Subject: Tracked firefighting robot for refinery and tunnel brigades

Hello,

Our brigades need a tracked firefighting robot that can go where crews can't. It has to drive through fire gases at up to 1000 °C for 30 minutes, then put water on the seat of the fire. The driver steers by radio, and needs pictures and warning of obstacles in smoke.

Water comes through two size 80 hoses with GB 12514 couplings. We want 80 L/s at 10 bar. The jet must aim from 10° below level to 70° above, and 25° to each side, without the robot tipping on level ground.

It should reach 5 km/h, tow 4 kN of charged hose, climb a 20° ramp and get over a 150 mm kerb. One charge should last four hours of mixed work. For transport, it may be 1100 mm wide, 1900 mm long and 1400 mm high, as it shares a truck bay with other gear. Our crane truck is planned around 800 kg, so it also needs safe points to lift it by. The hull should meet IP65, as it will be hosed down and left in the rain.

We expect to take 60 a year. The build cost, bought units included, should stay under 65,000 euros, so please don't plan on expensive tooling for parts we need only a few of.

The maker is a mid-sized builder of special vehicles. It has its own cutting, forming, welding, machining, painting and assembly. Its regular suppliers cover castings, forgings, mouldings, rubber, springs, extrusions, heat treatment, electronics and standard drives.

Please send us a layout and tell us plainly where it falls short.

Regards,
Procurement, Industrial Fire Services

The designer's answer:

## Heat, jet and hose set the loads

At 10 bar, water leaves at √(2 × 10⁶ / 1000) = 44.7 m/s. At 80 kg/s it pushes back with 3.6 kN.

I estimate the finished mass at 910 kg, or 8.9 kN. With 4% rolling resistance:

- 20° ramp: 8.9 × (0.342 + 0.038) = 3.4 kN.
- Towing on the level: 4.0 + 0.36 = 4.4 kN, with grip of at least 0.45.

Rubber, electronics and an aluminium monitor can't meet the fire. They go behind insulation, or are left out.

304 and 316 scale badly at 1000 °C. Made parts that the gases touch are therefore 310S, which stands about 1035 °C when heated again and again; only the hardened ones are not. The frame is shut in behind the skin and stays 304. Bought screws, nuts and hinges stay in common stainless, and are renewed once they scale.

## A shut box that opens for the jet

| Choice | Taken | Alternative | Why it loses |
|---|---|---|---|
| Track | steel links and pins | rubber belt | burns |
| Monitor | bought, in an insulated turret | left outside | its aluminium melts near 660 °C |
| Door | four-bar linkage, carried back over the roof | hinge at the roof's edge | stays in a high jet's way, or swings up to 1.9 m |
| Holding the nose down | steel in the bow | batteries 0.3 m further forward | 52 kg × 9.81 × 0.3 = 0.15 kN m, too little |

With the jet 70° above level and 25° aside, its axis passes about 115 mm ahead of the open door. At the monitor's own limits only about 30 mm is left.

The door weighs about 28 kg. On arms of 362 mm it asks at most about 100 N m. Two actuators, held to 2 kN each on a lever of at least 49 mm, give at least 190 N m. They lock themselves, so a power cut can't drop the door.

## Keeping the nose down

The trunnion stands 826 mm above the floor and 822 mm ahead of the rear axle. At 10° below level the jet tips with 3.58 × (0.826 cos 10° + 0.822 sin 10°) = 3.4 kN m. The weight, estimated to act 478 mm ahead of that axle, holds with 4.3 kN m.

Three 26 kg wedges and their bulkhead supply 84 × 9.81 × 1.1 = 0.9 kN m of that. Without them 3.4 kN m is left, and the robot is on the point of tipping. They fill the foot of the bow, outside the insulation.

## Tracks that run hot and dry

Each track has 68 links of 53 mm pitch. Eighteen teeth give a pitch radius of 152.6 mm. Towing asks 4.36 × 152.6 / 2 = 333 N m a side. With a gear ratio of 30 each gear motor would give 316 N m lasting, 5% too little. With 32 it gives 337 N m, and 674 N m at peak. At 94 rpm the track runs at 1.49 m/s.

Tooth contact on the 18 mm knuckles is estimated at 0.9 to 1.3 GPa at peak. Soft stainless would dent, so links, pins and sprocket rings are hardened.

Eight wheels hang on separate arms with spring struts and no oil. A rear wheel's 1.1 kN puts 1.1 × 125 / 63 = 2.2 kN into its strut, whose spring is fitted at 2.0 kN. It reaches 4.9 kN after 21 mm, where the strut closes solid. Under the full jet a closed rear strut may carry 13.9 kN (estimate), so its pin and stud are 17-4PH. Arms, wheels and struts turn on graphite-plugged bushes, with play for heat.

## Water through the hull

Two inlets of 78 mm bore carry 40 L/s each at 8.4 m/s, and join in a header. A DN100 main carries all 80 L/s at 9 m/s to the monitor's flange. The jet's line crosses the elevation axis, so that drive lifts little more than the barrel: about 6 N m of its 100. Self-locking worms hold both axes. A branch feeds a spray nozzle inside the turret.

## Holding out for 30 minutes

Microporous panels of 44 to 60 mm line the hull's sides, rear, floor and deck. The drive shafts neck down to 38 mm between hot bush and cold bearing. A cold store of 2.6 MJ takes 1.4 kW for 30 minutes, which is just the mean electrical draw. Heat through the walls must go into the equipment's own mass. The turret is estimated to reach 110 °C; its door actuators are rated for 125 °C.

## Pieces and processes at 60 a year

| Pieces | Material | Process and what it asks |
|---|---|---|
| Hull, deck, turret, door, skirts | 310S sheet; 304 where insulation covers it | laser, fold, weld; one row of parallel bends; flat cheeks close the boxes |
| Rails, posts, braces | 304 tube and flat bar | sawn; straight cuts or parallel mitres |
| Swing arms, idler slides | 310S plate, 16 mm | laser, holes drilled in a jig |
| Track links, 8160 a year | 420 | forged, drilled, hardened; 5° draft |
| Track pins | 420 | cold headed; hard shank, soft tail |
| Sprocket rings | 420 plate | laser, hardened between plates |
| Road wheels and idlers, 600 a year | 310S | investment cast, bored |
| Axles, struts, drive shafts | 310S | turned |
| Strut pins and studs | 17-4PH | turned |
| Shaft supports, sprocket hubs | 310S | turned |
| Strut springs | spring steel | coiled |
| Counterweights | S235 | flame cut, tapped |
| Equipment box and tray | 5052 aluminium | laser; the box is folded |

The cost aim keeps forging dies for the links, where volume pays for them, and leaves the covers free of press tools. It also favours a bought monitor, gear motors, battery packs, radio and drivers.

## Leads and hoses

With the door shut, all wiring lies behind insulation. Three 16 mm² cores feed each motor. Leads to the monitor pass through grommets, with slack where it moves. Coolant runs from the store's floor through pump, lamps, camera and air cooler. Radar and camera serve the driver on the way in. The thermal imager rides on the monitor, so it sees only once the door is open.

## Building and servicing

Weld the frame and skin, and screw in the counterweights before the bow cover closes. Line the hull, then fit water main, drives, cold store, batteries and electronics. Hang the running gear and close the tracks. Deck, monitor, turret, door, hood and flap follow; the skirts go on last.

Each skirt comes off by six flush screws. One bolt opens each track, and a screw at the idler sets its slack. Stop button, charging and chilling points lie under the rear lid. A stop must be in reach at once, so a heatproof pull outside must still be added.

## Check against the brief

The model that follows doesn't yet have the changes that its struts and its mass ask for. They hold up its release, and so do the missing outside stop, the barrel's limit on slopes and the open points below.

| Target | Verdict |
|---|---|
| 1000 °C, 30 minutes | Missed for the springs: they lose their temper, and the struts then ride on their stops. Steel sleeves must replace the springs and hold the struts out, for a harder ride; their length and their play for heat are still to be worked out. 310S stands scaling to about 1035 °C, 35 more than asked; the hardened parts and the bought screws, nuts and hinges don't stand 1000 °C, and must be renewed once they scale. Hot strength isn't shown: frame, arms, pins and shafts lie outside the insulation, so their creep must be worked out, also under the jet, and weak sections enlarged. Whether the hoses stand the gases must be asked of the buyer. The rest is to be tested |
| 80 L/s at 10 bar | Not shown: the monitor is rated for it, but the way there takes pressure, with 15.5 m/s in the header's 81 mm outlet. That loss must be worked out and tested, then made up at the pump or cut by wider bores |
| Aim | Missed at the low end under full flow: as the nose rises, the lowest jet points only about 3° below level (estimate). Met at 70° above and 25° to each side. With the struts held out the hull would stay 3° nose up, so the monitor's 15° would reach 12° below level |
| No tipping | Met by estimate on level ground: 1.25 at 10° below, 1.22 at 12°, and about 1.2 once the nose has risen |
| Two size 80 couplings | Met: both to GB 12514 |
| Radio, pictures, obstacle warning | Radio and radar fitted; range and smoke to be tested. Pictures missed in thick smoke on the way in, as the front camera can't see through it: the bow needs a thermal camera too, not in the model yet |
| 5 km/h | Met: 5.4 km/h |
| Tow 4 kN | Not shown: 4.42 − 0.36 = 4.06 kN lasting. The torque is only 1% over the 333 N m asked, so rolling resistance must be measured; above 4.7% the gear motors must be stronger. At 800 kg the pull needs grip of 4.0 / 7.85 = 0.51, to be tested on wet ground |
| 20° ramp | Met: 3.4 of 4.4 kN |
| 150 mm kerb | To be tested; the track rises to about 230 mm under the idler. With sleeves for springs, the struts must also stand the drop off the kerb |
| Four hours | To be tested: 5.76 / 1.4 = 4.1 h at an estimated mean of 1.4 kW, with the packs run empty; above 1.44 kW they must grow. The cold store takes that draw for only 30 minutes, so a way to shed the later heat must be worked out |
| Shut size | Met: 1090 of 1100 mm wide, about 1700 of 1900 long, 1265 of 1400 high |
| 800 kg | Missed: about 910 kg, the price of standing against a low jet. A rear axle further back, still to be worked out, must replace the bow's 84 kg; frame and skins must lose at least another 26 kg. That leaves nothing to spare, so the first robot must be weighed |
| Lifting points | Four eyes fitted; to be proof-tested |
| Hull to IP65 | To be tested; the turret drains and is not sealed |
| 65,000 euros | Not costed. Bought units, folded sheet and forging only the links serve it; the dearer 310S works against it |

On its springs, the robot settles about 12° nose up under a low full jet (estimate). Facing up a slope, the driver must raise or spread the jet. The controller has a tilt sensor, with which it must keep the barrel above the angle at which the robot would tip; that angle is still to be worked out for each slope. At 1000 °C the tracks' 420 softens, then hardens again as it cools, untempered and brittle; the struts' 17-4PH loses its ageing. Links, rings, pins and studs need testing after such a fire, and new heat treatment or renewal.

design.py (build123d, millimetres) builds the pieces and their assembly, and ends with product, the parts list, where each made piece names the folder of its shop programs. Part 1 of 4:

FILE: design.py
"""Heat-resistant tracked firefighting robot. x forward, y to its left, z up; sizes in the hull's own frame unless said otherwise."""
import math

from build123d import *


THIN, SKIN, PLATE, THICK, GASKET = 1.5, 2, 3, 6, 2
SQUEEZE = 0.3  # gaskets are drawn free, so much into each face
BUSH_GRIP = 0.04  # bushes are so much over their seats, and captive at both ends
BEND_R = {THIN: 2, SKIN: 2, PLATE: 4, THICK: 12}
CLEAR = {3: 3.4, 4: 4.5, 5: 5.5, 6: 6.6, 8: 9, 10: 11, 12: 13, 16: 18}
TAPPED, CLINCH_HOLE = {8: 14, 10: 20, 12: 24, 16: 33}, 8.7  # depth of blind threads; seat of an M6 clinch nut
LOOSE = 10.5  # M8 through covers that grow in the fire

# ---- hull
TRIM, TRIM_Z = 3, 200  # it stands nose up on its springs
REAR, FRONT, HULL_Y, FLOOR, DECK = -755, 750, 340, 160, 685
WALL_Y, RIM = HULL_Y - PLATE, DECK - PLATE - GASKET
BELLY = [(FRONT, 554), (FRONT, 370), (635, FLOOR), (REAR, FLOOR), (REAR, RIM)]
BOW = [(581, RIM), (606, 621), (719, 599), (FRONT, 556)]
TUBE, TUBE_WALL, BAR, PIN_SEAT = 30, 3, 8, 25  # frame behind the skin
FRAME_Y, FRAME_IN = WALL_Y - TUBE / 2, WALL_Y - TUBE
LOW_RAIL, MID_RAIL, IDLER_RAIL = (-752, 630, 178, 228), (-440, 735, 365, 425), (460, 660, 265, 365)  # x0, x1, z0, z1
TOP_RAIL = (-752, 578)
POST_X, BRACE_X, BRACE_ANGLE = (-425, 520), (-305, -105, 110, 310), 45
HOOD_SCREW_X, CLEAT_SCREW_X, FOOT_SCREW_X = (-705, -520), -298, (-180, 130, 500)
RIM_SCREW_X = (*HOOD_SCREW_X, CLEAT_SCREW_X, *FOOT_SCREW_X)
CROSS_X, CROSS_SCREW_Y = (TOP_RAIL[0] + TUBE / 2, TOP_RAIL[1] - TUBE / 2), 150
SHOE_X, SHOE_Y, FLOOR_BAR = (-365, 0), 88, (25, 35)  # floor bars and pipe shoes

# ---- counterweights in the bow keep the nose down against the full jet at its lowest
WEIGHT_X, WEIGHT_Y, WEIGHT_T, WEIGHT_H, WEIGHT_GAP, WEIGHT_LINER_T = 600, (-203, 0, 203), 200, 200, 5, 32  # back face, middles, plate, height, gap to bow and liner, liner above
WEIGHT_Z = (FLOOR + PLATE, FLOOR + PLATE + WEIGHT_H)
WEIGHT_SCREW_Y, WEIGHT_SCREW_Z, WEIGHT_EYE_X = 60, 300, 647

# ---- insulation and equipment box
LINER_OUT, LINER_IN, LINER_REAR, LINER_FRONT, LINER_T = 306, 262, -720, 543, 45
BOX_Z, BOX_TOP, BOX_Y, BOX_X = 223, 525, 261, (-674, 540)
BOX_FLOOR, TRAY_TOP = BOX_Z + PLATE, BOX_TOP + THICK
TRAY_X = (-670, -110)
TRAY_SCREWS = [(x, y) for x in (-650, -130) for y in (-242, 242)]
INSULATION = 0.00026  # g a mm3

# ---- deck and skirts
DECK_Y, SKIRT_Y, CREASE = 488, 545, 632
DECK_LINE = [(-759, 591), (-759, DECK), (586, DECK), (611, 626), (838, 581)]
NOSE_CORNER, NOSE_Y, NOSE_LIP = 723, 220, 46
SKIRT_EDGE = [(759, 554), (756, 440), (656, 289), (76, 363), (-49, 463)]
WELL_X, WELL_Y, WELL_Z = (60, 400), 230, 518
GROMMET_Y, GROMMET_Z = (-195, -150, -85, -35, 60, 195), 595
DRAIN, DRAIN_D, DRAIN_HOLE, SPRAY_HOLE = (88, -86), 25, 30, 20  # the well drains through the floor
LEAD_HOLE = 26
REAR_EYE, FRONT_EYE = (DECK_LINE[0][0], 405, 648), (672, 490)
RIB_T, SKIRT_RIB_X, SKIRT_SCREW_Y, NOSE_RIB, NOSE_SCREW_Y = 10, (-700, -330), (440, 474), 35, (504, 532)  # each skirt comes off by six flush screws

# ---- turret
TURRET_Y, TURRET_LINER_T = 415, 48
MAT_X, MAT_T, MAT_GAP, ARM_SLOT_X, ARM_NOTCH_X = (-220, 575), 10, 14, 450, 345  # a mat covers the deck in the turret, as the fire heats it from over the tracks
TURRET = [(-279, DECK + 0.7), (-166, 1010), (72, 1212), (362, 1212)]
TURRET_TOE = DECK_LINE[2]
POD = [(-239, DECK + 0.5), (-183, 860), (459, 860), (582, DECK + 0.9)]
POD_BASE, POD_TOP = 71, 32  # how far a side pod stands out
CLEAT_BOLT, CLEAT_Y = 45, 400

# ---- door: a four-bar linkage at each side; the door's own frame has x down its inner face, z outward
DOOR_AT, DOOR_TILT, DOOR_Y = (-205, 1206), 9, 412
DOOR = [(0, 0.7), (16, 48), (212, 58), (662, 62), (686, 50), (651, 0)]
DRIVE_PIVOT, GUIDE_PIVOT = (264, 923), (291, 989)
DRIVE_LUG, GUIDE_LUG = (561, -20), (437, -20)
DRIVE_KNEES, GUIDE_KNEES = [(390, 1202)], [(389, 1202), (374, 1234)]
DOOR_SWING, CRANK_R, CRANK_ANGLE, ANCHOR = 111, 88, -12, (-112, 718)
STAND_Y, DRIVE_ARM_Y, GUIDE_ARM_Y, DOOR_ARM_T = 297, 264, 309, 8
LUG_TAIL, LUG_NOSE = 70, 110
ACTUATOR_SHUT, DOOR_SEAL = 350, 10  # the shut door presses its seal to 8

# ---- service hood
PANEL_Z, PANEL_TOP = DECK + GASKET, DECK + GASKET + SKIN
HOOD = [(-757, PANEL_TOP), (-757, 735), (-585, 760), (-396, 760), (-396, PANEL_TOP)]
BAY_X = (LINER_REAR + LINER_T, -425)  # opening under the hood, over fuses, board and drivers
HOOD_Y, HATCH_X, HATCH_Y = 302, (-665, -470), 155
LID = [(-755, 736), (-755, 758), (-598, 786), (-442, 790), (-424, 761.5)]
LID_Y, LID_HINGE, HINGE_Y, LID_OPEN = 208, (-416, 774), 130, 139.5
HANDLE_W, HANDLE_OUT, HANDLE_D, HANDLE_R, HANDLE_Z = 220, 42, 12, 18, 747
WEEP_Y, WEEP_W, WEEP_H, COAX_Z = 100, 12, 4, 728  # what gets in under the lid runs out aft
AERIALS, AERIAL_Y = ((-562, 62), (-465, 88)), 242  # x, length of the rod
PANEL = {"stop": (-600, 0, 22.3), "key": (-575, 50, 22.3), "charge": (-580, -70, 36.3), "feed": (-600, 100, 20.3), "return": (-530, 100, 20.3)}  # x, y, hole

# ---- water path
PIPE_Z, INLET_Y, INLET_D, MAIN_D, PIPE_WALL = 297, 95, 88.9, 114.3, 4  # DN80 and DN100
INLET_THREAD, BRANCH_THREAD = (87.9, 2.309), (20.96, 1.814)  # G3 and G1/2 to ISO 228
HEADER_X, HEADER, HEADER_WALL, HEADER_L = -600, 120, 8, 310
INLET_END, CONE_L, ELBOW_R, FLANGE_Z, FLANGE_T = -780, 100, 152, WELL_Z - GASKET, 20
FLANGE_D, FLANGE_PCD = 220, 180  # DN100 PN16 to EN 1092-1
BRANCH_X, SPRAY_D, SPRAY_Z, UNION_Z, SPRAY_RISE, SPRAY_R, SPRAY_OUT = 0, 16, 450, 730, 250, 48, 60
MONITOR_X, MONITOR_Z, TRUNNION, TRUNNION_AHEAD, NOZZLE_L, SLEEVE_TRAVEL = 225, WELL_Z + SKIN + GASKET, 284, 165, 194, 25

# ---- inlet box and flap; the flap's frame has its origin on the hinge
INLET_BOX, INLET_BOX_Y = [(REAR, 175), (-785, 175), (-785, 455), (REAR, 455)], 200
FLAP_HINGE, FLAP_DROOP, FLAP_Y = (-805, 478), 4, 200
FLAP = [(-256, -18), (-246, 57), (-44, 57), (-34, -18)]
FLAP_ARM_D, FLAP_ARM_L, FLAP_EYE_T, FLAP_SLEEVE_D, FLAP_SLEEVE_X, FLAP_LUG_T = 22, 200, 12, 35, -172, 10
FLAP_ARM_Y, FLAP_PIN_D = FLAP_Y + FLAP_SLEEVE_D / 2, 10

# ---- front sensors
SENSOR_X, WINDOW_L, WINDOW_D = FRONT + GASKET, 72, 56
WINDOWS = [(-170, 455), (170, 455), (0, 426)]  # two lamps and the camera
LAMP_L, CAMERA_L, JACKET_PORT, JACKET_BARB = 30, 55, 17, 14  # their cases are coolant jackets
RADAR_Z, RADAR_SCREW_Y = 502, 54
SENSOR_BAR_Y, SENSOR_SCREW_Z = 233, (400, 465, 530)
SENSOR_SCREWS = [(s * SENSOR_BAR_Y, z) for s in (-1, 1) for z in SENSOR_SCREW_Z]

# ---- running gear
TRACK_Y, TRACK_W, PITCH, LINKS = 445, 160, 53, 68
KNUCKLE_R, GROUSER, HORN, TRACK_PIN_D, TRACK_HOLE = 9, 16, 20, 8, 8.3
KNUCKLE_Y, HORN_W, DRAFT = (14, 42), 28, 5  # where the knuckles of two links meet
LINK_SWING = (-40, 50)  # degrees, outward and inward
TEETH, RING_T, RING_Y, RING_PCD, RING_SEAT = 18, 10, 60, 100, 76
RING_PLAY = 0.6  # the hub grows more in the fire than the hardened ring
PITCH_R = PITCH / 2 / math.sin(math.pi / TEETH)
SPROCKET, IDLER_Z, ROLLER, ROLLER_D = (-557, 429), 300, (230, 447), 84  # the roller holds the slack run over the front struts
WHEEL_D, WHEEL_W, WHEEL_GAP, WHEEL_BORE, HUB_W, CAP_PCD = 165, 60, 30, 30, 61, 57
WHEEL_Z = GROUSER + KNUCKLE_R + WHEEL_D / 2  # above the floor
PIVOT_Z, ARM_Y, ARM_T, BUSH_L, END_PLAY = 203, 396, 16, 60, 0.3
THRUST_D, THRUST_T = 36, 2  # each wheel has two flanged bushes, which take the side load of a skid turn
ARMS = {"Rear": (147, (30, 55), -1), "Middle": (150, (52, 36), -1), "Front": (175, (19, 59), 1)}  # length, strut eye along and above it, trailing or leading
STATIONS = [("Rear", -340, 30), ("Middle", -40, -4), ("Middle", 260, -4), ("Front", 330, -28)]  # arm, its pivot's x, the strut's lean
STRUT_L, STRUT_Y, STRUT_TRAVEL, STRUT_D, STRUT_EYE_T, STRUT_BUSH_D = 196, 375.5, 21, 60, 24, 24
SPRING = {"wire": 9, "outer": 53, "active_coils": 5.75, "free_length": 122, "fitted_length": 107}  # 2.0 kN as fitted carries the robot, 4.9 kN at the stop
SLIDE_STUD_X, SLIDE_RANGE, SLIDE_PLAY = (490, 585), (-30, 25), 0.6
TENSION_X, TENSION_Y, TENSION_UP, TENSION_BACK = 600, 362, 42, 43

# ---- track drive, sizes along y
GEARBOX, GEARBOX_Y, BEARING_Y = 140, 250, 263
SUPPORT_D, SUPPORT_PCD, GEARBOX_PCD = 130, 162, 108
WAIST, NECK, SUPPORT_HOLE = (72, 40), (38, 36), 142  # the support's waist and the shaft's neck keep the fire's heat from bearing and seal
HUB_Y, HUB_L = TRACK_Y - RING_Y - RING_T / 2, 2 * RING_Y + RING_T
KEYS = {"Gearbox": (38, 10, 8, 5, 90, 190), "Hub": (45, 14, 9, 5.5, 70, 430)}  # DIN 6885 A: shaft, width, height, depth, length, middle
CAP_D, CAP_FACE, CAP_H = 252, 204, 25

# ---- equipment: x, y, length, width, height
UNITS = {"Right driver": (-565, -165, 190, 110, 45), "Left driver": (-565, 165, 190, 110, 45), "Controller": (-315, 0, 170, 110, 35),
         "Radio": (-385, 175, 120, 80, 30), "Converter": (-365, -175, 170, 90, 38), "Actuator driver": (-215, 105, 170, 90, 32),
         "Contactor": (-195, -95, 100, 64, 48), "Fuse": (-462, 0, 110, 44, 34)}
BOARD_AT, BOARD, BOARD_HOLES, BOARD_LIFT = (-590, 0), (130, 80, 1.6), (120, 70), 8
BOARD_LOADS = {"contactor": 6, "brakes": 40, "pump": 20, "fans": 12, "valve": 8, "lamps": 20}  # watts
BOARD_PLUGS = {"supply": (-56, 8), "stop": (-56, -14), "control": (24, -27), **{name: (-22 + 15 * k, 22) for k, name in enumerate(BOARD_LOADS)}}
MOTOR_Y, MOTOR_SOCKETS = GEARBOX_Y - GEARBOX / 2, (320, 360, 400)  # power, encoder, brake
PHASE_D, PHASE_PCD = 8, 10  # three single cores of 16 mm2 enter the power socket
BATTERY = (125, 186, 460, 138, 280)
TANK_X, TANK_Y, TANK_TOP = (385, 535), 215, 440
TANK_SCREWS = [(x, y) for x in (410, 510) for y in (-234, 234)]
NIPPLE_X, NIPPLE_Y, NIPPLE_DIP = 402, (-85, 85, 5), 20  # they dip, and so leave an air cushion
SUCTION, SUCTION_D, SUCTION_Z, PACKS_X = (396, -40), 10, (BOX_FLOOR + PLATE + 10, TANK_TOP + 22), 466  # the pump draws from the floor, behind the cold packs
COOLER_Z = TANK_TOP + BAR
COOLERS = {"Pump": (476, -135, 90, 70, 60), "Air cooler": (476, 70, 90, 220, 115)}


# ---- plane geometry in x and z
def toward(p, length, angle):
    return p[0] + length * math.cos(math.radians(angle)), p[1] + length * math.sin(math.radians(angle))


def heading(a, b):
    return math.degrees(math.atan2(b[1] - a[1], b[0] - a[0]))


def carried(origin, angle, p):
    """The point p of a frame that lies at origin, turned by angle."""
    return toward(toward(origin, p[0], angle), p[1], angle + 90)


def seen_from(origin, p):
    return p[0] - origin[0], p[1] - origin[1]


def height_at(a, b, x):
    return a[1] + (b[1] - a[1]) * (x - a[0]) / (b[0] - a[0])


def root(f, low, high):
    rising = f(high) > f(low)
    for _ in range(40):
        middle = (low + high) / 2
        low, high = (low, middle) if (f(middle) > 0) == rising else (middle, high)
    return middle


def turns(line):
    """Degrees by which a line turns to the left at each of its points."""
    return [0, *((heading(b, c) - heading(a, b) + 180) % 360 - 180 for a, b, c in zip(line, line[1:], line[2:])), 0]


def inside(line, t):
    """The line moved by t to its right."""
    ways = [heading(line[0], line[1]), *(heading(a, b) for a, b in zip(line, line[1:]))]
    return [toward(p, t / math.cos(math.radians(turn / 2)), way + turn / 2 - 90) for p, way, turn in zip(line, ways, turns(line))]


def bent(line, t, inner=False):
    """Corners, with their bend radii, of the outer or inner face of a sheet that lies to the right of the line."""
    return [(*p, turn and BEND_R[t] + t * ((turn > 0) == inner)) for p, turn in zip(inside(line, t) if inner else line, turns(line))]


def station(kind, x, lean):
    """One wheel station, with its wheel on the track and its strut fully out."""
    length, (along, above), way = ARMS[kind]
    pivot = (x, PIVOT_Z)
    drop = math.degrees(math.asin((carried((0, TRIM_Z), TRIM, (x, PIVOT_Z - TRIM_Z))[1] - WHEEL_Z) / length))
    angle = -way * drop - TRIM
    eye = lambda lift: carried(pivot, angle + way * lift, (way * along, above))
    top = toward(eye(0), STRUT_L, 90 - lean)
    return {"kind": kind, "way": way, "pivot": pivot, "angle": angle, "wheel": carried(pivot, angle, (way * length, 0)), "eye": eye(0), "top": top,
            "lean": lean, "lift": root(lambda lift: math.dist(eye(lift), top) - STRUT_L + STRUT_TRAVEL, 0, 35)}


GEAR = [station(*s) for s in STATIONS]


def track_pins(idler_x, s=0):
    """The pins of one track, a pitch apart, forward along the floor and back over the top; the last should meet the first."""
    wrap = math.hypot(WHEEL_D / 2 + KNUCKLE_R, PITCH / 2)
    rise = wrap - WHEEL_D / 2 - KNUCKLE_R
    wheels = [(carried(GEAR[0]["wheel"], -TRIM, (-16, rise)), wrap), (carried(GEAR[-1]["wheel"], -TRIM, (18, rise)), wrap),
              ((idler_x, IDLER_Z), wrap + 0.4), (ROLLER, ROLLER_D / 2 + KNUCKLE_R + 1.3), (SPROCKET, PITCH_R)]
    runs = [heading(a, b) - math.degrees(math.asin((rb - ra) / math.dist(a, b))) for (a, ra), (b, rb) in zip(wheels, wheels[1:] + wheels[:1])]

    def along(s):
        for k in [*range(len(wheels))] * 2:
            (a, ra), (b, rb) = wheels[k], wheels[(k + 1) % len(wheels)]
            straight = math.sqrt(math.dist(a, b) ** 2 - (rb - ra) ** 2)
            arc = rb * math.radians((runs[(k + 1) % len(wheels)] - runs[k]) % 360)
            if s <= straight:
                return toward(toward(a, ra, runs[k] - 90), s, runs[k])
            if s <= straight + arc:
                return toward(b, rb, runs[k] - 90 + math.degrees((s - straight) / rb))
            s -= straight + arc

    pins = [along(s)]
    for _ in range(LINKS):
        s = root(lambda t: math.dist(along(t), pins[-1]) - PITCH, s + PITCH - 1, s + PITCH + 2)
        pins.append(along(s))
    return pins


def idler_for(start):
    """The idler's x at which the track closes."""
    return root(lambda x: (pins := track_pins(x, start))[-1][0] - pins[0][0], 690, 760)


IDLER = (idler_for(0), IDLER_Z)
PINS = track_pins(IDLER[0])
SPROCKET_TURN = next(heading(SPROCKET, p) for p in PINS if abs(math.dist(SPROCKET, p) - PITCH_R) < 1e-6) % (360 / TEETH)
DRIVE_PIN, GUIDE_PIN = carried(DOOR_AT, DOOR_TILT, DRIVE_LUG), carried(DOOR_AT, DOOR_TILT, GUIDE_LUG)
CRANK_PIN = toward(DRIVE_PIVOT, CRANK_R, CRANK_ANGLE)
BACK_SLOPE = heading(TURRET[0], TURRET[1])
TURRET_HEEL = (height_at(TURRET[0][::-1], TURRET[1][::-1], DECK), DECK)


# ---- turned pieces: (diameter, length) of each step from z = 0 up, outside and then inside
def threaded(d, length):
    """An M12 or M16 end, with its relief at the shoulder."""
    return [(d - 3, 4), (d, length - 4)]


ARM_IN, ARM_OUT, WALL_DEEP = ARM_Y - ARM_T / 2, ARM_Y + ARM_T / 2, PLATE + TUBE
AXLE_Y, BOSS_Y, SHANK = TRACK_Y - HUB_W / 2 - END_PLAY, ARM_OUT - BUSH_L, (PIN_SEAT - 0.1, WALL_DEEP)
TURNED = {  # journals are 0.15 under their bushes, for the heat
    "pivot_pin": ([SHANK, (44, BOSS_Y - END_PLAY - HULL_Y), (24.85, BUSH_L + 2 * END_PLAY), *threaded(16, 19)], []),
    "arm_boss": ([(42, BUSH_L - ARM_T), (37.8, ARM_T)], [(WHEEL_BORE, BUSH_L)]),
    "slide_stud": ([SHANK, (36, ARM_IN - SLIDE_PLAY - HULL_Y), (19.85, ARM_T + 2 * SLIDE_PLAY), *threaded(16, 19)], []),
    "strut_stud": ([SHANK, (30, STRUT_Y - STRUT_EYE_T / 2 - END_PLAY - HULL_Y), (19.85, STRUT_EYE_T + 2 * END_PLAY), *threaded(12, 15)], []),
    "roller_axle": ([SHANK, (32, AXLE_Y - HULL_Y), (19.85, HUB_W + 2 * END_PLAY), *threaded(16, 19)], []),
    "wheel_axle": ([(24.9, ARM_T), (42, AXLE_Y - THRUST_T - ARM_OUT), (24.85, HUB_W + 2 * (THRUST_T + END_PLAY)), *threaded(16, 18)], []),
    "strut_pin": ([(28, 6), (19.85, ARM_IN - STRUT_Y + STRUT_EYE_T / 2 + END_PLAY), (17.04, ARM_T - 1), *threaded(12, 16)], []),
    "tension_post": ([SHANK, (34, 38)], []),
    "tension_nut": ([(19.9, ARM_T), (30, 42)], []),
    "hub_cap": ([(68, 4), (46, 19)], [(38, 21.5)]),
    "carrier_roller": ([(ROLLER_D, (HUB_W - WHEEL_GAP) / 2), (38, WHEEL_GAP), (ROLLER_D, (HUB_W - WHEEL_GAP) / 2)], [(26, HUB_W)]),
    "strut_head": ([(53.9, 4), (STRUT_D, 4), (36, 36)], []),
    "strut_tube": ([(STRUT_D, 128)], [(56, 16), (54, 112)]),
    "strut_gland": ([(STRUT_D, 3), (53.5, 3), (56, 8)], [(36.2, 14)]),
    "strut_rod": ([(36, 75), (53.6, 6), (32, SPRING["fitted_length"] - STRUT_TRAVEL)], []),
    "drive_shaft": ([(37.98, 152), (45.02, 18), (49.85, 12), NECK, (49.85, 44), (62, 6), (44.97, HUB_L - 1)], []),
    "shaft_support": ([(SUPPORT_D, HULL_Y - GEARBOX_Y - WAIST[1]), WAIST, (180, 12), (80, 20)], [(85, 32), (72, 10), (60, 80)]),
    "sprocket_hub": ([(RING_SEAT - RING_PLAY, RING_T), (124, 25), (72, HUB_L - 2 * RING_T - 50), (124, 25), (RING_SEAT - RING_PLAY, RING_T)], [(45, HUB_L)]),
    "end_bolt": ([*threaded(16, 26)[::-1], (60, 6), (26, CAP_H - SKIN - 6)], []),
    "drive_stud": ([(15.9, THICK), (28, STAND_Y - THICK / 2 - DRIVE_ARM_Y - DOOR_ARM_T / 2 - END_PLAY), (15.85, DOOR_ARM_T + 2 * END_PLAY), *threaded(12, 15)], []),
    "guide_stud": ([(15.9, THICK), (26, GUIDE_ARM_Y - DOOR_ARM_T / 2 - STAND_Y - THICK / 2 - END_PLAY), (15.85, DOOR_ARM_T + 2 * END_PLAY), *threaded(12, 15)], []),
    "flap_sleeve": ([(FLAP_SLEEVE_D, 50)], [(FLAP_ARM_D + 0.2, 50)]),
    "window_tube": ([(WINDOW_D, WINDOW_L)], [(50, WINDOW_L - 18), (52, 18)]),
    "inlet_pipe": ([(INLET_D, HEADER_X - HEADER / 2 - INLET_END - 28), (84.5, 6), (INLET_THREAD[0], 22)], [(INLET_D - 11, HEADER_X - HEADER / 2 - INLET_END)]),
    "branch_nipple": ([(21.8, 42), (18, 4), (BRANCH_THREAD[0], 14)], [(13, 60)]),
    "hose_nipple": ([(11.8, NIPPLE_DIP), (16, 6), (10, 16)], [(6.5, NIPPLE_DIP + 22)]),
}
LEAD_IN = 0.8


def stepped(steps, bore=False):
    """(r, z) along a row of steps, with a lead-in chamfer on every edge that stands out."""
    way, z, points = -1 if bore else 1, 0, []
    for k, (d, length) in enumerate(steps):
        low, high = (min(LEAD_IN, 0.4 * way * (d - steps[n][0])) if 0 <= n < len(steps) else 0.5 for n in (k - 1, k + 1))
        points += [(d / 2 - way * low, z), (d / 2, z + low)] if low > 0 else [(d / 2, z)]
        z += length
        points += [(d / 2, z - high), (d / 2 - way * high, z)] if high > 0 else [(d / 2, z)]
    return points


def profiles(name):
    """Outside and inside line of a turned piece."""
    outer, inner = stepped(TURNED[name][0]), stepped(TURNED[name][1], bore=True)
    if inner and inner[-1][1] < outer[-1][1] - 1e-6:  # a blind bore
        inner[-2:] = [(inner[-2][0], inner[-1][1]), (0, inner[-1][1])]
    return outer, inner


def length_of(name, steps=None):
    return sum(length for _, length in TURNED[name][0][:steps])


# ---- sketches
def outline(corners):
    """A polygon; a third number rounds that corner."""
    with BuildSketch() as sketch:
        Polygon(*(c[:2] for c in corners), align=None)
        for r in sorted({c[2] for c in corners if len(c) > 2 and c[2]}):
            fillet([v for v in sketch.vertices() if any(c[2:] == (r,) and math.dist(c[:2], (v.X, v.Y)) < 1e-4 for c in corners)], r)
    return sketch.sketch


def frame(x0, x1, y0, y1, r=0):
    return outline([(x0, y0, r), (x1, y0, r), (x1, y1, r), (x0, y1, r)])


def folded(line, t):
    """Section of a sheet that is folded along the line and lies to its right."""
    return outline(bent(line, t) + bent(line, t, inner=True)[::-1])


def half_section(name):
    outer, inner = profiles(name)
    top = [(0, outer[-1][1])] if not inner or inner[-1][0] == 0 else []
    return outline(outer + top + (inner[::-1] or [(0, 0)]))


def lever(*eyes):
    """Round ends (x, z, radius), each joined to the next by tangents."""
    with BuildSketch() as sketch:
        for a, b in zip(eyes, eyes[1:]):
            way, flare = heading(a, b), math.degrees(math.acos((a[2] - b[2]) / math.dist(a[:2], b[:2])))
            with BuildLine():
                back = ThreePointArc(*(toward(a, a[2], way + t) for t in (flare, 180, -flare)))
                nose = ThreePointArc(*(toward(b, b[2], way + t) for t in (-flare, 0, flare)))
                Line(back @ 1, nose @ 0)
                Line(nose @ 1, back @ 0)
            make_face()
    return sketch.sketch


def discs(d, *places):
    with BuildSketch() as sketch:
        with Locations(*places):
            Circle(d / 2)
    return sketch.sketch


def circle_of(count, pcd, start=0):
    return [toward((0, 0), pcd / 2, start + 360 * k / count) for k in range(count)]


def pairs(xs, y):
    return [(x, s * y) for x in xs for s in (-1, 1)]


def feet(x, y, length, width, height=None):
    """Screw holes in the end flanges of a bought unit."""
    return [(x + a * (length / 2 - 8), y + b * (width / 2 - 10)) for a in (-1, 1) for b in ((-1, 1) if width > 100 else (0,))]


def box_section(w, h, wall=TUBE_WALL):
    with BuildSketch() as sketch:
        RectangleRounded(w, h, 1.5 * wall)
        RectangleRounded(w - 2 * wall, h - 2 * wall, 0.5 * wall, mode=Mode.SUBTRACT)
    return sketch.sketch


def on_slope(a, b):
    """The plane of the stretch a to b of a side view: its x runs along the stretch, its y is the hull's."""
    way = math.radians(heading(a, b))
    return Plane((a[0], 0, a[1]), x_dir=(math.cos(way), 0, math.sin(way)), z_dir=(-math.sin(way), 0, math.cos(way)))


CUT, UP = Mode.SUBTRACT, (Align.CENTER, Align.CENTER, Align.MIN)


# ================================================================ families of made pieces
def turned(name):
    with BuildPart() as piece:
        revolve(Plane.XZ * half_section(name), Axis.Z)
    return piece.part


def wrap(line, t, half_width):
    """A sheet folded along a side view, the same width throughout."""
    with BuildPart() as sheet:
        extrude(Plane.XZ * folded(line, t), half_width, both=True)
    return sheet.part


def upright(shape, t, *holes):
    """A flat plate that stands in the side view, centred on y = 0."""
    with BuildPart() as plate:
        with BuildSketch(Plane.XZ):
            add(shape)
            for hole in holes:
                add(hole, mode=CUT)
        extrude(amount=t / 2, both=True)
    return plate.part


def lying(shape, t, *holes):
    """A flat plate that lies on z = 0."""
    with BuildPart() as plate:
        with BuildSketch():
            add(shape)
            for hole in holes:
                add(hole, mode=CUT)
        extrude(amount=t)
    return plate.part


def rail(size, pins):
    x0, x1, z0, z1 = size
    with BuildPart() as tube:
        extrude(Plane.YZ.offset(x0) * Pos(0, (z0 + z1) / 2) * box_section(TUBE, z1 - z0), x1 - x0)
        extrude(Plane.XZ * discs(PIN_SEAT, *pins), TUBE, both=True, mode=CUT)
    return tube.part


def post(width, z0, *pins):
    with BuildPart() as tube:
        extrude(Pos(0, 0, z0) * box_section(width, TUBE), RIM - BAR - z0)
        if pins:
            extrude(Plane.XZ * discs(PIN_SEAT, *pins), TUBE, both=True, mode=CUT)
    return tube.part


# ================================================================ hull and frame
LOW_PINS, MID_PINS = [g["pivot"] for g in GEAR], [g["top"] for g in GEAR]
IDLER_PINS = [*((x, IDLER_Z) for x in SLIDE_STUD_X), (TENSION_X, IDLER_Z + TENSION_UP)]


def make_side_plate():
    edge = outline(bent(BELLY, PLATE)[1:] + bent(BOW, PLATE))
    support_screws = [carried(SPROCKET, 0, p) for p in circle_of(6, SUPPORT_PCD, 30)]
    return upright(edge, PLATE, discs(PIN_SEAT + 0.4, *LOW_PINS, *MID_PINS, *IDLER_PINS, ROLLER), discs(SUPPORT_HOLE, SPROCKET), discs(LOOSE, *support_screws))


def make_belly():
    with BuildPart() as belly:
        extrude(Plane.XZ * folded(BELLY, PLATE), WALL_Y, both=True)
        extrude(Plane.YZ.offset(REAR) * discs(INLET_D + 1, (-INLET_Y, PIPE_Z), (INLET_Y, PIPE_Z)), PLATE, mode=CUT)
        with BuildSketch(Plane.YZ.offset(FRONT)):  # opening behind the sensor plate
            add(frame(-212, 212, 394, 532, 8))
            add(discs(7, *SENSOR_SCREWS))
        extrude(amount=-PLATE, mode=CUT)
        extrude(Pos(0, 0, FLOOR) * discs(DRAIN_D + 0.4, DRAIN), PLATE, mode=CUT)
    return belly.part


def make_bow_cover():
    return wrap(BOW, PLATE, WALL_Y)


def make_lower_rail():
    return rail(LOW_RAIL, LOW_PINS)


def make_middle_rail():
    return rail(MID_RAIL, MID_PINS)


def make_idler_rail():
    return rail(IDLER_RAIL, IDLER_PINS)


def make_corner_post():
    return post(TUBE, LOW_RAIL[3])


def make_upper_post():
    return post(TUBE, MID_RAIL[3])


def make_roller_post():
    return post(2 * TUBE, MID_RAIL[3], (0, ROLLER[1]))


BRACE_L = (MID_RAIL[2] - LOW_RAIL[3]) / math.sin(math.radians(BRACE_ANGLE))


def make_brace():
    with BuildPart() as brace:
        extrude(box_section(TUBE, TUBE), BRACE_L, both=True)
        Box(3 * BRACE_L, 2 * TUBE, MID_RAIL[2] - LOW_RAIL[3], rotation=(0, BRACE_ANGLE, 0), mode=Mode.INTERSECT)  # parallel mitres
    return brace.part


def make_top_rail():
    return lying(frame(*TOP_RAIL, -TUBE / 2, TUBE / 2), BAR, discs(8, *((x, 0) for x in RIM_SCREW_X)))


def make_cross_rail():
    return lying(frame(-TUBE / 2, TUBE / 2, -FRAME_IN, FRAME_IN), BAR, discs(8, *pairs([0], CROSS_SCREW_Y)))


def make_floor_bar():
    width, height = FLOOR_BAR
    with BuildPart() as bar:
        Box(width, 2 * FRAME_IN, height, align=UP)
        extrude(Pos(0, 0, height) * discs(8, *pairs([0], SHOE_Y)), -TAPPED[8], mode=CUT)
    return bar.part


WEIGHT_FRONT = [(height_at(*(p[::-1] for p in inside(BELLY[1:3], PLATE + WEIGHT_GAP)), z), z) for z in WEIGHT_Z]
WEIGHT_EDGE = [(WEIGHT_X, WEIGHT_Z[0]), *WEIGHT_FRONT, (WEIGHT_X, WEIGHT_Z[1])]
WEIGHT_HOLES = [(s * WEIGHT_SCREW_Y, WEIGHT_SCREW_Z) for s in (-1, 1)]
WEIGHT_SCREWS = [(middle + y, z) for middle in WEIGHT_Y for y, z in WEIGHT_HOLES]


def make_bow_bulkhead():
    return lying(frame(-FRAME_IN, FRAME_IN, *WEIGHT_Z), THICK, discs(12, *WEIGHT_SCREWS))  # coarse holes, as it grows in the fire


def make_counterweight():
    """A wedge that stands on the floor between bulkhead and bow."""
    with BuildPart() as weight:
        extrude(Plane.XZ * outline(WEIGHT_EDGE), WEIGHT_T / 2, both=True)
        extrude(Plane.YZ.offset(WEIGHT_X) * discs(10, *WEIGHT_HOLES), TAPPED[10], mode=CUT)
        extrude(Pos(0, 0, WEIGHT_Z[1]) * discs(10, (WEIGHT_EYE_X, 0)), -TAPPED[10], mode=CUT)  # for the hoist's eye bolt
    return weight.part


SENSOR_BAR = (SENSOR_SCREW_Z[0] - 10, SENSOR_SCREW_Z[-1] + 10)


def make_sensor_bar():
    return lying(frame(-10, 10, *SENSOR_BAR), BAR, discs(6, *((0, z) for z in SENSOR_SCREW_Z)))


def make_drive_pad():
    return lying(discs(216, (0, 0)), BAR, discs(SUPPORT_D + 0.6, (0, 0)), discs(8, *circle_of(6, SUPPORT_PCD, 30)))


def make_inlet_box():
    with BuildPart() as box:
        extrude(Plane.XZ * folded(INLET_BOX, SKIN), INLET_BOX_Y - SKIN, both=True)
        extrude(Plane.YZ.offset(INLET_BOX[1][0]) * discs(136, (-INLET_Y, PIPE_Z), (INLET_Y, PIPE_Z)), SKIN, mode=CUT)
        extrude(Pos(0, 0, INLET_BOX[0][1]) * discs(10, *pairs([REAR - 12], INLET_Y)), SKIN, mode=CUT)  # drains
    return box.part


def make_inlet_cheek():
    return upright(outline(bent(INLET_BOX, SKIN)), SKIN)


def bow(width, out, d, r):
    """A U of round bar; its two ends stand on x = 0 and it reaches toward -x."""
    with BuildPart() as bar:
        with BuildLine() as path:
            FilletPolyline((0, -width / 2), (-out, -width / 2), (-out, width / 2), (0, width / 2), radius=r)
        with BuildSketch(Plane((0, -width / 2, 0), z_dir=(-1, 0, 0))):
            Circle(d / 2)
        sweep(path=path.line)
    return bar.part


def make_tow_eye():
    return lying(outline([(70, -30), (-62, -30, 26), (-62, 30, 26), (70, 30)]), RIB_T, frame(-50, -14, -18, 18, 15))  # its tail laps under the floor


# ================================================================ running gear
def link_forging():
    """Knuckles at x = 0 and one pitch on; z points into the loop, and the dies part at z = 0."""
    half, mid, window, slope = TRACK_W / 2, PITCH / 2, RING_T / 2 + 1.5, math.tan(math.radians(DRAFT))
    near, far, (inner, outer), gap = KNUCKLE_R + 1, PITCH - KNUCKLE_R - 1, KNUCKLE_Y, 0.8
    side = [(-near, inner), (near, inner, 1), (near, outer, 1), (-near, outer), (-near, half), (far, half, 3), (far, outer - gap, 1), (PITCH + near, outer - gap), (PITCH + near, inner + gap), (far, inner + gap, 1)]
    flank = [(2, 7), (near, KNUCKLE_R)], [(mid - 4, -GROUSER, 2), (mid - 6, -1, 3), (13, -1, 4), (4, -7)]
    web = [*flank[0], *((PITCH - x, *rest) for x, *rest in flank[0][::-1] + flank[1][::-1]), *flank[1]]  # the wheels' path above, the grouser below
    flare = [(window + slope * abs(z), z) for z in (-GROUSER - 1, 0, GROUSER)]
    with BuildPart() as comb:
        extrude(outline([(x, -y, *r) for x, y, *r in side] + side[::-1]), GROUSER + 1, taper=DRAFT)
        mirror(about=Plane.XY)
    with BuildPart() as link:
        extrude(Plane.XZ * outline(web), half + 1, both=True)
        for y in (-RING_Y, RING_Y):  # windows in which the sprocket's teeth meet the knuckle
            extrude(Plane.YZ * outline([(y + s * w, z) for s in (1, -1) for w, z in flare[::s]]), PITCH, mode=CUT)
        extrude(Plane.XZ * discs(2 * KNUCKLE_R, (0, 0), (PITCH, 0)), half + 1, both=True)
        add(comb.part, mode=Mode.INTERSECT)
        extrude(Pos(mid, 0, KNUCKLE_R) * frame(-14, 14, -HORN_W / 2, HORN_W / 2, 5), HORN, taper=8)  # guide horn
        fillet(link.edges(Select.LAST).group_by(Axis.Z)[0], 2.5)
        extrude(Plane((mid, 0, KNUCKLE_R + HORN), z_dir=(0, 0, -1)) * discs(14, (0, 0)), 13, taper=8, mode=CUT)
        fillet(link.edges(Select.LAST).filter_by(GeomType.CIRCLE).sort_by(Axis.Z)[0], 3)
    return link.part


def make_track_link():
    with BuildPart() as link:
        add(link_forging())
        extrude(Plane.XZ * discs(TRACK_HOLE, (0, 0), (PITCH, 0)), TRACK_W, both=True, mode=CUT)
    return link.part


PIN_HEAD_D, PIN_HEAD_H = 13, 4


def make_track_pin():
    """As set: the second head is riveted over once the links are on."""
    with BuildPart() as pin:
        Cylinder(TRACK_PIN_D / 2, TRACK_W)
        with Locations(*((0, 0, s * (TRACK_W + PIN_HEAD_H) / 2) for s in (-1, 1))):
            Cylinder(PIN_HEAD_D / 2, PIN_HEAD_H)
        rims = pin.edges().filter_by(GeomType.CIRCLE).sort_by(Axis.Z)
        chamfer([rims[0], rims[-1]], 1.5)
    return pin.part


def wheel_casting(bore, holes=True):
    """Two discs with a gap for the horns, each with a raised rim and eight holes."""
    r, gap, web, rim = WHEEL_D / 2, WHEEL_GAP / 2, WHEEL_W / 2 - 4, WHEEL_W / 2
    mouth = WHEEL_BORE / 2 + 0.5
    half = [(bore / 2, HUB_W / 2 - mouth + bore / 2), (mouth, HUB_W / 2), (34, HUB_W / 2), (34, web, 2), (r - 5, web, 2), (r - 5, rim), (r, rim, 1.5), (r, gap, 1.5), (33, gap, 4)]
    with BuildPart() as wheel:
        revolve(Plane.XZ * outline(half + [(c[0], -c[1], *c[2:]) for c in half[::-1]]), Axis.Z)
        if holes:
            extrude(discs(28, *circle_of(8, 112, 22.5)), WHEEL_W, both=True, mode=CUT)
    return wheel.part


CAP_HOLE_DEPTH = 11


def make_road_wheel():
    with BuildPart() as wheel:
        add(wheel_casting(WHEEL_BORE))
        extrude(Pos(0, 0, HUB_W / 2) * discs(4, *circle_of(4, CAP_PCD, 45)), -CAP_HOLE_DEPTH, mode=CUT)
    return wheel.part


def make_hub_cap():
    with BuildPart() as cap:
        revolve(Plane.XZ * half_section("hub_cap"), Axis.Z)
        extrude(discs(CLEAR[4], *circle_of(4, CAP_PCD, 45)), 4, mode=CUT)
    return cap.part


def arm_holes(kind):
    """x, z and size of the holes: boss, wheel axle, strut pin."""
    length, (along, above), way = ARMS[kind]
    return [(0, 0, 38), (way * length, 0, 25), (way * along, above, 17)]


def swing_arm(kind):
    pivot, axle, eye = holes = arm_holes(kind)
    with BuildPart() as arm:
        with BuildSketch(Plane.XZ):
            add(lever((*pivot[:2], 26), (*axle[:2], 26), (*eye[:2], 19), (*pivot[:2], 26)))
            add(outline([h[:2] for h in holes]))
            for x, z, d in holes:
                add(discs(d, (x, z)), mode=CUT)
        extrude(amount=ARM_T / 2, both=True)
    return arm.part


def make_rear_arm():
    return swing_arm("Rear")


def make_middle_arm():
    return swing_arm("Middle")


def make_front_arm():
    return swing_arm("Front")


FLATS = {  # across the flats, from z, to z, the cross hole's z and size
    "strut_head": (STRUT_EYE_T, 10, 44, 26, STRUT_BUSH_D), "strut_rod": (STRUT_EYE_T, 0, 66, 18, STRUT_BUSH_D),
    "tension_post": (20, WALL_DEEP + 8, WALL_DEEP + 38, WALL_DEEP + TENSION_Y - HULL_Y, 12.2),
    "tension_nut": (24, ARM_T + 10, ARM_T + 42, ARM_OUT - TENSION_Y, 12),
    "end_bolt": (22, 36, length_of("end_bolt"), 0, 0), "flap_arm": (FLAP_EYE_T, 0, 50, 18, 10.2)}
TURNED["flap_arm"] = ([(FLAP_ARM_D, FLAP_ARM_L + FLATS["flap_arm"][3])], [])


def with_flats(name):
    """A turned piece with two flats that face along y, and a hole through them."""
    across, z0, z1, hole_z, hole = FLATS[name]
    with BuildPart() as piece:
        revolve(Plane.XZ * half_section(name), Axis.Z)
        with Locations(*((0, s * (across / 2 + 5), z0) for s in (-1, 1))):
            Box(40, 10, z1 - z0, align=UP, mode=CUT)
        if hole:
            extrude(Plane.XZ * discs(hole, (0, hole_z)), across, both=True, mode=CUT)
    return piece.part


def make_strut_head():
    return with_flats("strut_head")


def make_strut_rod():
    return with_flats("strut_rod")  # its piston stops on the gland, its nose on the head


GLAND_PINS = circle_of(2, 45)


def make_strut_gland():
    with BuildPart() as gland:
        revolve(Plane.XZ * half_section("strut_gland"), Axis.Z)
        extrude(discs(4.2, *GLAND_PINS), length_of("strut_gland"), mode=CUT)  # for a pin spanner; they also vent and drain the tube
    return gland.part


def make_tension_post():
    return with_flats("tension_post")


def make_tension_nut():
    return with_flats("tension_nut")


SLIDE_HOLES = [(0, 0, 25), (-TENSION_BACK, TENSION_UP, 20)]


def make_idler_slide():
    studs = [x - IDLER[0] for x in SLIDE_STUD_X]
    tail = round(studs[0]) - SLIDE_RANGE[1] - 28
    with BuildPart() as slide:
        with BuildSketch(Plane.XZ):
            add(outline([(tail, -45, 20), (-100, -45, 20), (28, -27, 24), (28, 22, 24), (-20, 66, 16), (-66, 66, 16), (-100, 45, 20), (tail, 45, 20)]))
            with Locations(*((x - sum(SLIDE_RANGE) / 2, 0) for x in studs)):
                SlotCenterToCenter(SLIDE_RANGE[1] - SLIDE_RANGE[0] - 0.6, 20.5, mode=CUT)
            for x, z, d in SLIDE_HOLES:
                add(discs(d, (x, z)), mode=CUT)
        extrude(amount=ARM_T / 2, both=True)
    return slide.part


def make_sprocket_ring():
    """A gap between two teeth lies on the x axis; the teeth leave play for the hot track."""
    floor, tip, step = PITCH_R - KNUCKLE_R - 0.1, PITCH_R + 9, 360 / TEETH
    corners = []
    for k in range(TEETH):
        corners += [(*carried((0, 0), k * step, (floor, s * 9.5)), 8) for s in (-1, 1)]
        corners += [(*carried((0, 0), (k + 0.5) * step, (tip, s * 7)), 9) for s in (-1, 1)]
    return lying(outline(corners), RING_T, discs(RING_SEAT, (0, 0)), discs(CLEAR[10], *circle_of(6, RING_PCD, 30)), discs(62, *circle_of(6, 184)))


def cap_line():
    """The inside of the spun cap, from its face to its rim."""
    return [(0, 0), (CAP_FACE / 2, 0, 8), (CAP_D / 2 - SKIN, CAP_H - SKIN - 0.5)]


def make_sprocket_cap():
    line = cap_line()
    outer = inside([c[:2] for c in line], SKIN)
    with BuildPart() as cap:
        revolve(Plane.XZ * outline(line + [outer[2], (*outer[1], line[1][2] + SKIN), outer[0]]), Axis.Z)
        Cylinder(CLEAR[8] / 2, 4 * SKIN, mode=CUT)
    return cap.part


def make_sprocket_hub():
    shaft, width, height, depth = KEYS["Hub"][:4]
    with BuildPart() as hub:
        revolve(Plane.XZ * half_section("sprocket_hub"), Axis.Z)
        extrude(frame(0, shaft / 2 + height - depth + 0.3, -width / 2, width / 2), HUB_L, mode=CUT)
        for z, way in ((RING_T, 1), (HUB_L - RING_T, -1)):
            extrude(Pos(0, 0, z) * discs(10, *circle_of(6, RING_PCD, 30)), way * TAPPED[10], mode=CUT)
    return hub.part


SHAFT_Y = HUB_Y - length_of("drive_shaft", -1)


def make_drive_shaft():
    with BuildPart() as shaft:
        revolve(Plane.XZ * half_section("drive_shaft"), Axis.Z)
        for d, width, _, depth, length, middle in KEYS.values():
            with BuildSketch(Plane.YZ.offset(d / 2 - depth)):
                with Locations((0, middle - SHAFT_Y)):
                    SlotOverall(length, width, rotation=90)
            extrude(amount=depth, mode=CUT)
        extrude(discs(12, (0, 0)), TAPPED[12], mode=CUT)
        extrude(Pos(0, 0, length_of("drive_shaft")) * discs(16, (0, 0)), -TAPPED[16], mode=CUT)
    return shaft.part


def make_shaft_support():
    with BuildPart() as support:
        revolve(Plane.XZ * half_section("shaft_support"), Axis.Z)
        extrude(discs(CLEAR[8], *circle_of(6, SUPPORT_PCD, 30)), length_of("shaft_support"), mode=CUT)
        extrude(discs(CLEAR[10], *circle_of(6, GEARBOX_PCD)), length_of("shaft_support"), mode=CUT)
    return support.part


def make_end_bolt():
    with BuildPart() as bolt:
        add(with_flats("end_bolt"))
        extrude(Pos(0, 0, length_of("end_bolt")) * discs(8, (0, 0)), -TAPPED[8], mode=CUT)
    return bolt.part


def make_shaft_washer():
    return lying(discs(52, (0, 0)), THICK, discs(CLEAR[12], (0, 0)))


# ================================================================ deck, skirts, hood and lid
SKIRT_LINE = [(DECK_Y + 1.4, DECK - 0.6), (SKIRT_Y, CREASE), (SKIRT_Y, 280)]  # seen from the front
NOSE_L = math.dist(*DECK_LINE[3:])
NOSE = [(NOSE_L * (NOSE_CORNER - DECK_LINE[3][0]) / (DECK_LINE[4][0] - DECK_LINE[3][0]), SKIRT_Y - SKIN), (NOSE_L, NOSE_Y)]  # seen from above, left half
NOSE_FACE, SUNK_HEAD = Location(on_slope(*DECK_LINE[3:])), 11.2  # M5 to ISO 10642
SKIRT_SCREWS = [place for s in (-1, 1) for place in [*(Pos(x, s * y, DECK) for x in SKIRT_RIB_X for y in SKIRT_SCREW_Y), *(NOSE_FACE * Pos(NOSE_RIB, s * y) for y in NOSE_SCREW_Y)]]

def make_deck():
    step, step_l, slope = on_slope(*DECK_LINE[2:4]), math.dist(*DECK_LINE[2:4]), heading(*DECK_LINE[2:4])
    inner = inside(SKIRT_LINE, SKIN)
    reach = lambda z: height_at(inner[0][::-1], inner[1][::-1], z) - 0.5  # y under the skirt's shoulder at a height
    wide, crease, start = SKIRT_Y - SKIN, inner[1][1] - 0.5, toward(DECK_LINE[2], 10, slope)
    with BuildPart() as deck:
        extrude(Plane.XZ * folded(DECK_LINE, PLATE), wide, both=True)
        for s in (-1, 1):  # the top is narrower; apron and step follow the skirts' shoulders
            top = [(REAR - 10, DECK - 11), (500, DECK - 11), toward(start, 10, slope - 90), toward(start, 30, slope + 90), (REAR - 10, DECK + 5)]
            extrude(Plane.XZ.offset(-s * DECK_Y) * outline(top), -s * 100, mode=CUT)
            apron = [(reach(DECK - 5), DECK - 5), (reach(crease - 5), crease - 5), (SKIRT_Y + 10, DECK - 5)]
            extrude(Plane.YZ.offset(DECK_LINE[0][0]) * outline([(s * y, z) for y, z in apron]), 2 * PLATE, both=True, mode=CUT)
            riser = [(5, reach(toward(DECK_LINE[2], 5, slope)[1])), (step_l - 5, reach(toward(DECK_LINE[2], step_l - 5, slope)[1])), (5, SKIRT_Y + 10)]
            extrude(step * outline([(x, s * y) for x, y in riser]), 2 * PLATE, both=True, mode=CUT)
            corner = [*NOSE[:2], (NOSE[1][0] + 5, NOSE_Y), (NOSE[1][0] + 5, SKIRT_Y), (NOSE[0][0], SKIRT_Y)]
            extrude(on_slope(*DECK_LINE[3:]) * outline([(x, s * y) for x, y in corner]), 2 * PLATE, both=True, mode=CUT)
        with BuildSketch(Plane.XY.offset(DECK)):
            add(frame(WELL_X[0] + 6, WELL_X[1] - 6, 6 - WELL_Y, WELL_Y - 6, 4))
            add(frame(*BAY_X, -LINER_IN, LINER_IN, 10))
            add(discs(SPRAY_HOLE, (BRANCH_X, 0)))
            add(discs(LOOSE, *pairs(RIM_SCREW_X, FRAME_Y), *pairs(CROSS_X, CROSS_SCREW_Y)))
        extrude(amount=-PLATE, mode=CUT)
        with Locations(*SKIRT_SCREWS):
            CounterSinkHole(CLEAR[5] / 2, SUNK_HEAD / 2, 2 * PLATE, 90)
    return deck.part


def make_nose_lip():
    with BuildPart() as lip:
        extrude(on_slope(*DECK_LINE[3:]).offset(-PLATE) * folded(NOSE + [(x, -y) for x, y in NOSE[::-1]], SKIN), -NOSE_LIP)
    return lip.part


def make_left_skirt():
    shoulder = math.radians(heading(*SKIRT_LINE[:2]))
    slope = Plane((0, *SKIRT_LINE[0]), x_dir=(1, 0, 0), z_dir=(0, -math.sin(shoulder), math.cos(shoulder)))
    run, (rear, apron), (toe, _), (heel, heel_z) = math.dist(*SKIRT_LINE[:2]) - 3, DECK_LINE[0], *DECK_LINE[2:4]
    with BuildPart() as skirt:
        extrude(Plane.YZ * folded(SKIRT_LINE, SKIN), 800, both=True)
        edge = [(rear, DECK), (heel, DECK), bent(DECK_LINE, PLATE)[3], (NOSE_CORNER, height_at(*DECK_LINE[3:], NOSE_CORNER), 4), *((*p, 4) for p in SKIRT_EDGE), (rear, apron)]
        extrude(Plane.XZ * outline(edge), -2 * SKIRT_Y, mode=Mode.INTERSECT)
        extrude(slope * outline([(toe, 0), (heel, run), (heel + 5, run), (heel + 5, -5), (toe, -5)]), SKIN, both=True, mode=CUT)
    return skirt.part


def mirrored(piece):
    with BuildPart() as other:
        add(piece)
        mirror(about=Plane.XZ, mode=Mode.REPLACE)
    return other.part


def make_right_skirt():
    return mirrored(make_left_skirt())


RIB_THREAD = 12


def tapped_rib(edge, screws):
    """Stands across a skirt, with its top edge on z = 0 under the deck."""
    with BuildPart() as rib:
        extrude(Plane.XZ * outline(edge), RIB_T / 2, both=True)
        with Locations(*((x, 0) for x in screws)):
            CounterSinkHole(2.5, 3, RIB_THREAD, 90)
    return rib.part


def make_skirt_rib():
    rim, crease = ((y, z - DECK + PLATE) for y, z in inside(SKIRT_LINE, SKIN)[:2])
    return tapped_rib([(425, 0), (height_at(rim[::-1], crease[::-1], 0), 0), (*crease, BEND_R[SKIN]), (crease[0], -82), (crease[0] - 10, -82), (425, -16)], SKIRT_SCREW_Y)


def make_nose_rib():
    wall = SKIRT_Y - SKIN
    return tapped_rib([(495, 0), (wall, 0), (wall, -140), (wall - 10, -140), (495, -20)], NOSE_SCREW_Y)


def make_deck_stiffener():
    under = bent(DECK_LINE, PLATE, inner=True)  # leads the front lifting eye's load round the step
    tip = (715, height_at(*under[3:], 715))
    return upright(outline([(60, DECK - PLATE), *under[2:4], tip, (tip[0], tip[1] - 14), (590, 578, 20), (535, 636, 20), (60, 668)]), THICK)


def make_apron_gusset():
    x, z, r = bent(DECK_LINE, PLATE, inner=True)[1]  # behind the rear lifting eye
    return upright(outline([(x, z - 82), (x, z, r), (x + 196, z), (x + 196, z - 10), (x + 10, z - 82)]), THICK)


def make_lifting_eye():
    return upright(outline([(-30, 0), (-21, 46, 22), (21, 46, 22), (30, 0)]), BAR, discs(24, (0, 23)))


WELL = [(WELL_X[1], DECK - PLATE), (WELL_X[1], WELL_Z), (WELL_X[0], WELL_Z), (WELL_X[0], DECK - PLATE)]
FLANGE_HOLES = circle_of(8, FLANGE_PCD, 22.5)


def make_monitor_well():
    with BuildPart() as well:
        extrude(Plane.XZ * folded(WELL, SKIN), WELL_Y - SKIN, both=True)
        with BuildSketch(Plane((MONITOR_X, 0, WELL_Z))):
            Circle(MAIN_D / 2)
            add(discs(20, *FLANGE_HOLES))
            add(discs(DRAIN_HOLE, (DRAIN[0] - MONITOR_X, DRAIN[1])))
        extrude(amount=SKIN, mode=CUT)
        extrude(Plane.YZ.offset(WELL_X[0]) * discs(14, *((y, GROMMET_Z) for y in GROMMET_Y)), SKIN, mode=CUT)
    return well.part


def make_well_cheek():
    return upright(outline(bent(WELL, SKIN)), SKIN)


DRAIN_Z = (FLOOR - 3, WELL_Z + 6)


def make_drain_pipe():
    return lying(discs(DRAIN_D, (0, 0)), DRAIN_Z[1] - DRAIN_Z[0], discs(DRAIN_D - 2 * SKIN, (0, 0)))


def weep_holes():
    with BuildSketch() as sketch:
        with Locations((-WEEP_Y, PANEL_TOP), (WEEP_Y, PANEL_TOP)):
            RectangleRounded(WEEP_W, 2 * WEEP_H, SKIN)
    return sketch.sketch


def make_hood():
    with BuildPart() as hood:
        extrude(Plane.XZ * folded(HOOD, SKIN), HOOD_Y - SKIN, both=True)
        sill = (HATCH_X[0], height_at(*HOOD[1:3], HATCH_X[0]))
        square = heading(*HOOD[1:3]) + 90
        extrude(Plane.XZ * outline([toward(sill, -10, square), toward(sill, 30, square), (HATCH_X[1], 780), (HATCH_X[1], 735)]), HATCH_Y, both=True, mode=CUT)
        extrude(Pos(0, 0, HOOD[2][1]) * discs(12.5, *pairs([x for x, _ in AERIALS], AERIAL_Y)), -SKIN, mode=CUT)
        extrude(Plane.YZ.offset(HOOD[0][0]) * weep_holes(), SKIN, mode=CUT)
    return hood.part


def make_hood_cheek():
    return upright(outline(bent(HOOD, SKIN)), SKIN)


def make_service_panel():
    return lying(frame(HOOD[0][0], HOOD[-1][0], -HULL_Y, HULL_Y, 4), SKIN, *(discs(d, (x, y)) for x, y, d in PANEL.values()),
                 discs(LOOSE, *pairs(HOOD_SCREW_X, FRAME_Y)), discs(20, *pairs(CROSS_X[:1], CROSS_SCREW_Y)), discs(6, *COAX_HOLES))


COAX_HOLES = pairs([-524, -506], 52)
COAX_KNEES = pairs([-509, -491], 150)


def make_lid():
    return wrap(LID, SKIN, LID_Y - SKIN)


LID_SEAT = [(LID[-1][0] + 1, HOOD[2][1]), HOOD[2], (LID[0][0], height_at(*HOOD[1:3], LID[0][0]))]


def make_lid_cheek():
    return upright(outline(bent(LID, SKIN)[1:] + LID_SEAT), SKIN)


def make_lid_handle():
    return bow(HANDLE_W, HANDLE_OUT, HANDLE_D, HANDLE_R)


# ================================================================ inlet flap
def make_flap():
    return wrap(FLAP, SKIN, FLAP_Y - SKIN)


def make_flap_cheek():
    return upright(outline(bent(FLAP, SKIN)), SKIN)


def make_flap_arm():
    return with_flats("flap_arm")


def make_flap_sleeve():
    with BuildPart() as sleeve:
        revolve(Plane.XZ * half_section("flap_sleeve"), Axis.Z)
        extrude(Plane.YZ * discs(6, (0, length_of("flap_sleeve") / 2)), FLAP_SLEEVE_D, mode=CUT)
    return sleeve.part


def make_flap_lug():
    reach = REAR - FLAP_HINGE[0]
    return upright(outline([(reach, -29), (-15, -29, 14), (-15, 15, 14), (reach, 30)]), FLAP_LUG_T, discs(FLAP_PIN_D, (0, 0), FLAP_STOP))


FLAP_STOP = toward((0, 0), (FLAP_ARM_D + FLAP_PIN_D) / 2 / math.cos(math.radians(45 - FLAP_DROOP / 2)), FLAP_DROOP / 2 - 45)  # one pin stops the arm's tail when open, its shank when shut


# ================================================================ turret and door
def make_turret_shell():
    with BuildPart() as shell:
        extrude(Plane.XZ * folded(TURRET, SKIN), TURRET_Y - SKIN, both=True)
        extrude(on_slope(*TURRET[:2]) * discs(CLINCH_HOLE, *pairs([CLEAT_BOLT], FRAME_Y)), -SKIN, mode=CUT)
    return shell.part


def make_turret_cheek():
    return upright(outline([TURRET_HEEL, *bent(TURRET, SKIN)[1:], TURRET_TOE]), SKIN)


def make_turret_foot():
    half = TURRET_Y - SKIN - FRAME_Y
    return lying(frame(-225, 545, -18, half, 3), PLATE, discs(LOOSE, *((x, 0) for x in FOOT_SCREW_X)))


def make_turret_cleat():
    line = inside([toward(TURRET[0], CLEAT_BOLT + 24, BACK_SLOPE), TURRET_HEEL, (CLEAT_SCREW_X - 18, DECK)], SKIN)[::-1]
    with BuildPart() as cleat:
        extrude(Plane.XZ * folded(line, SKIN), CLEAT_Y, both=True)
        extrude(on_slope(*TURRET[:2]) * discs(CLEAR[8], *pairs([CLEAT_BOLT], FRAME_Y)), 2 * SKIN, both=True, mode=CUT)
        extrude(Pos(0, 0, DECK) * discs(LOOSE, *pairs([CLEAT_SCREW_X], FRAME_Y)), SKIN, mode=CUT)
    return cleat.part


POD_LEAN = math.degrees(math.atan((POD_BASE - POD_TOP) / (POD[1][1] - DECK)))


def make_left_pod_rim():
    top = POD[1][1]
    with BuildPart() as rim:
        extrude(Plane.XZ * folded(POD, THIN), -POD_BASE)
        knee = toward((POD_TOP, top), 4, POD_LEAN - 90)
        extrude(Plane.YZ * outline([(0, DECK - 1), (POD_BASE - 0.2, DECK - 1), (knee[0] - 1, knee[1]), (knee[0] - 1, top), (0, top)]), 800, both=True, mode=Mode.INTERSECT)
    return rim.part


def make_right_pod_rim():
    return mirrored(make_left_pod_rim())


def make_pod_plate():
    stretch = 1 / math.cos(math.radians(POD_LEAN))
    return upright(outline([(x, (z - DECK) * stretch if r else 0.5, r) for x, z, r in bent(POD, THIN)]), THIN)


def make_door_skin():
    return wrap(DOOR, SKIN, DOOR_Y - SKIN)


def make_door_cheek():
    return upright(outline(bent(DOOR, SKIN)), SKIN)


LUG_X = (GUIDE_LUG[0] - 22, DRIVE_LUG[0] + 22)
DOOR_INSIDE = inside(DOOR, SKIN)


def make_door_plate():
    slots = [frame(LUG_X[0] - 0.5, LUG_X[1] + 0.5, s * STAND_Y - 3.5, s * STAND_Y + 3.5) for s in (-1, 1)]
    return lying(frame(2.6, DOOR[-1][0] - 2.8, SKIN - DOOR_Y, DOOR_Y - SKIN), THIN, *slots)


RIB_X = (230, 630)
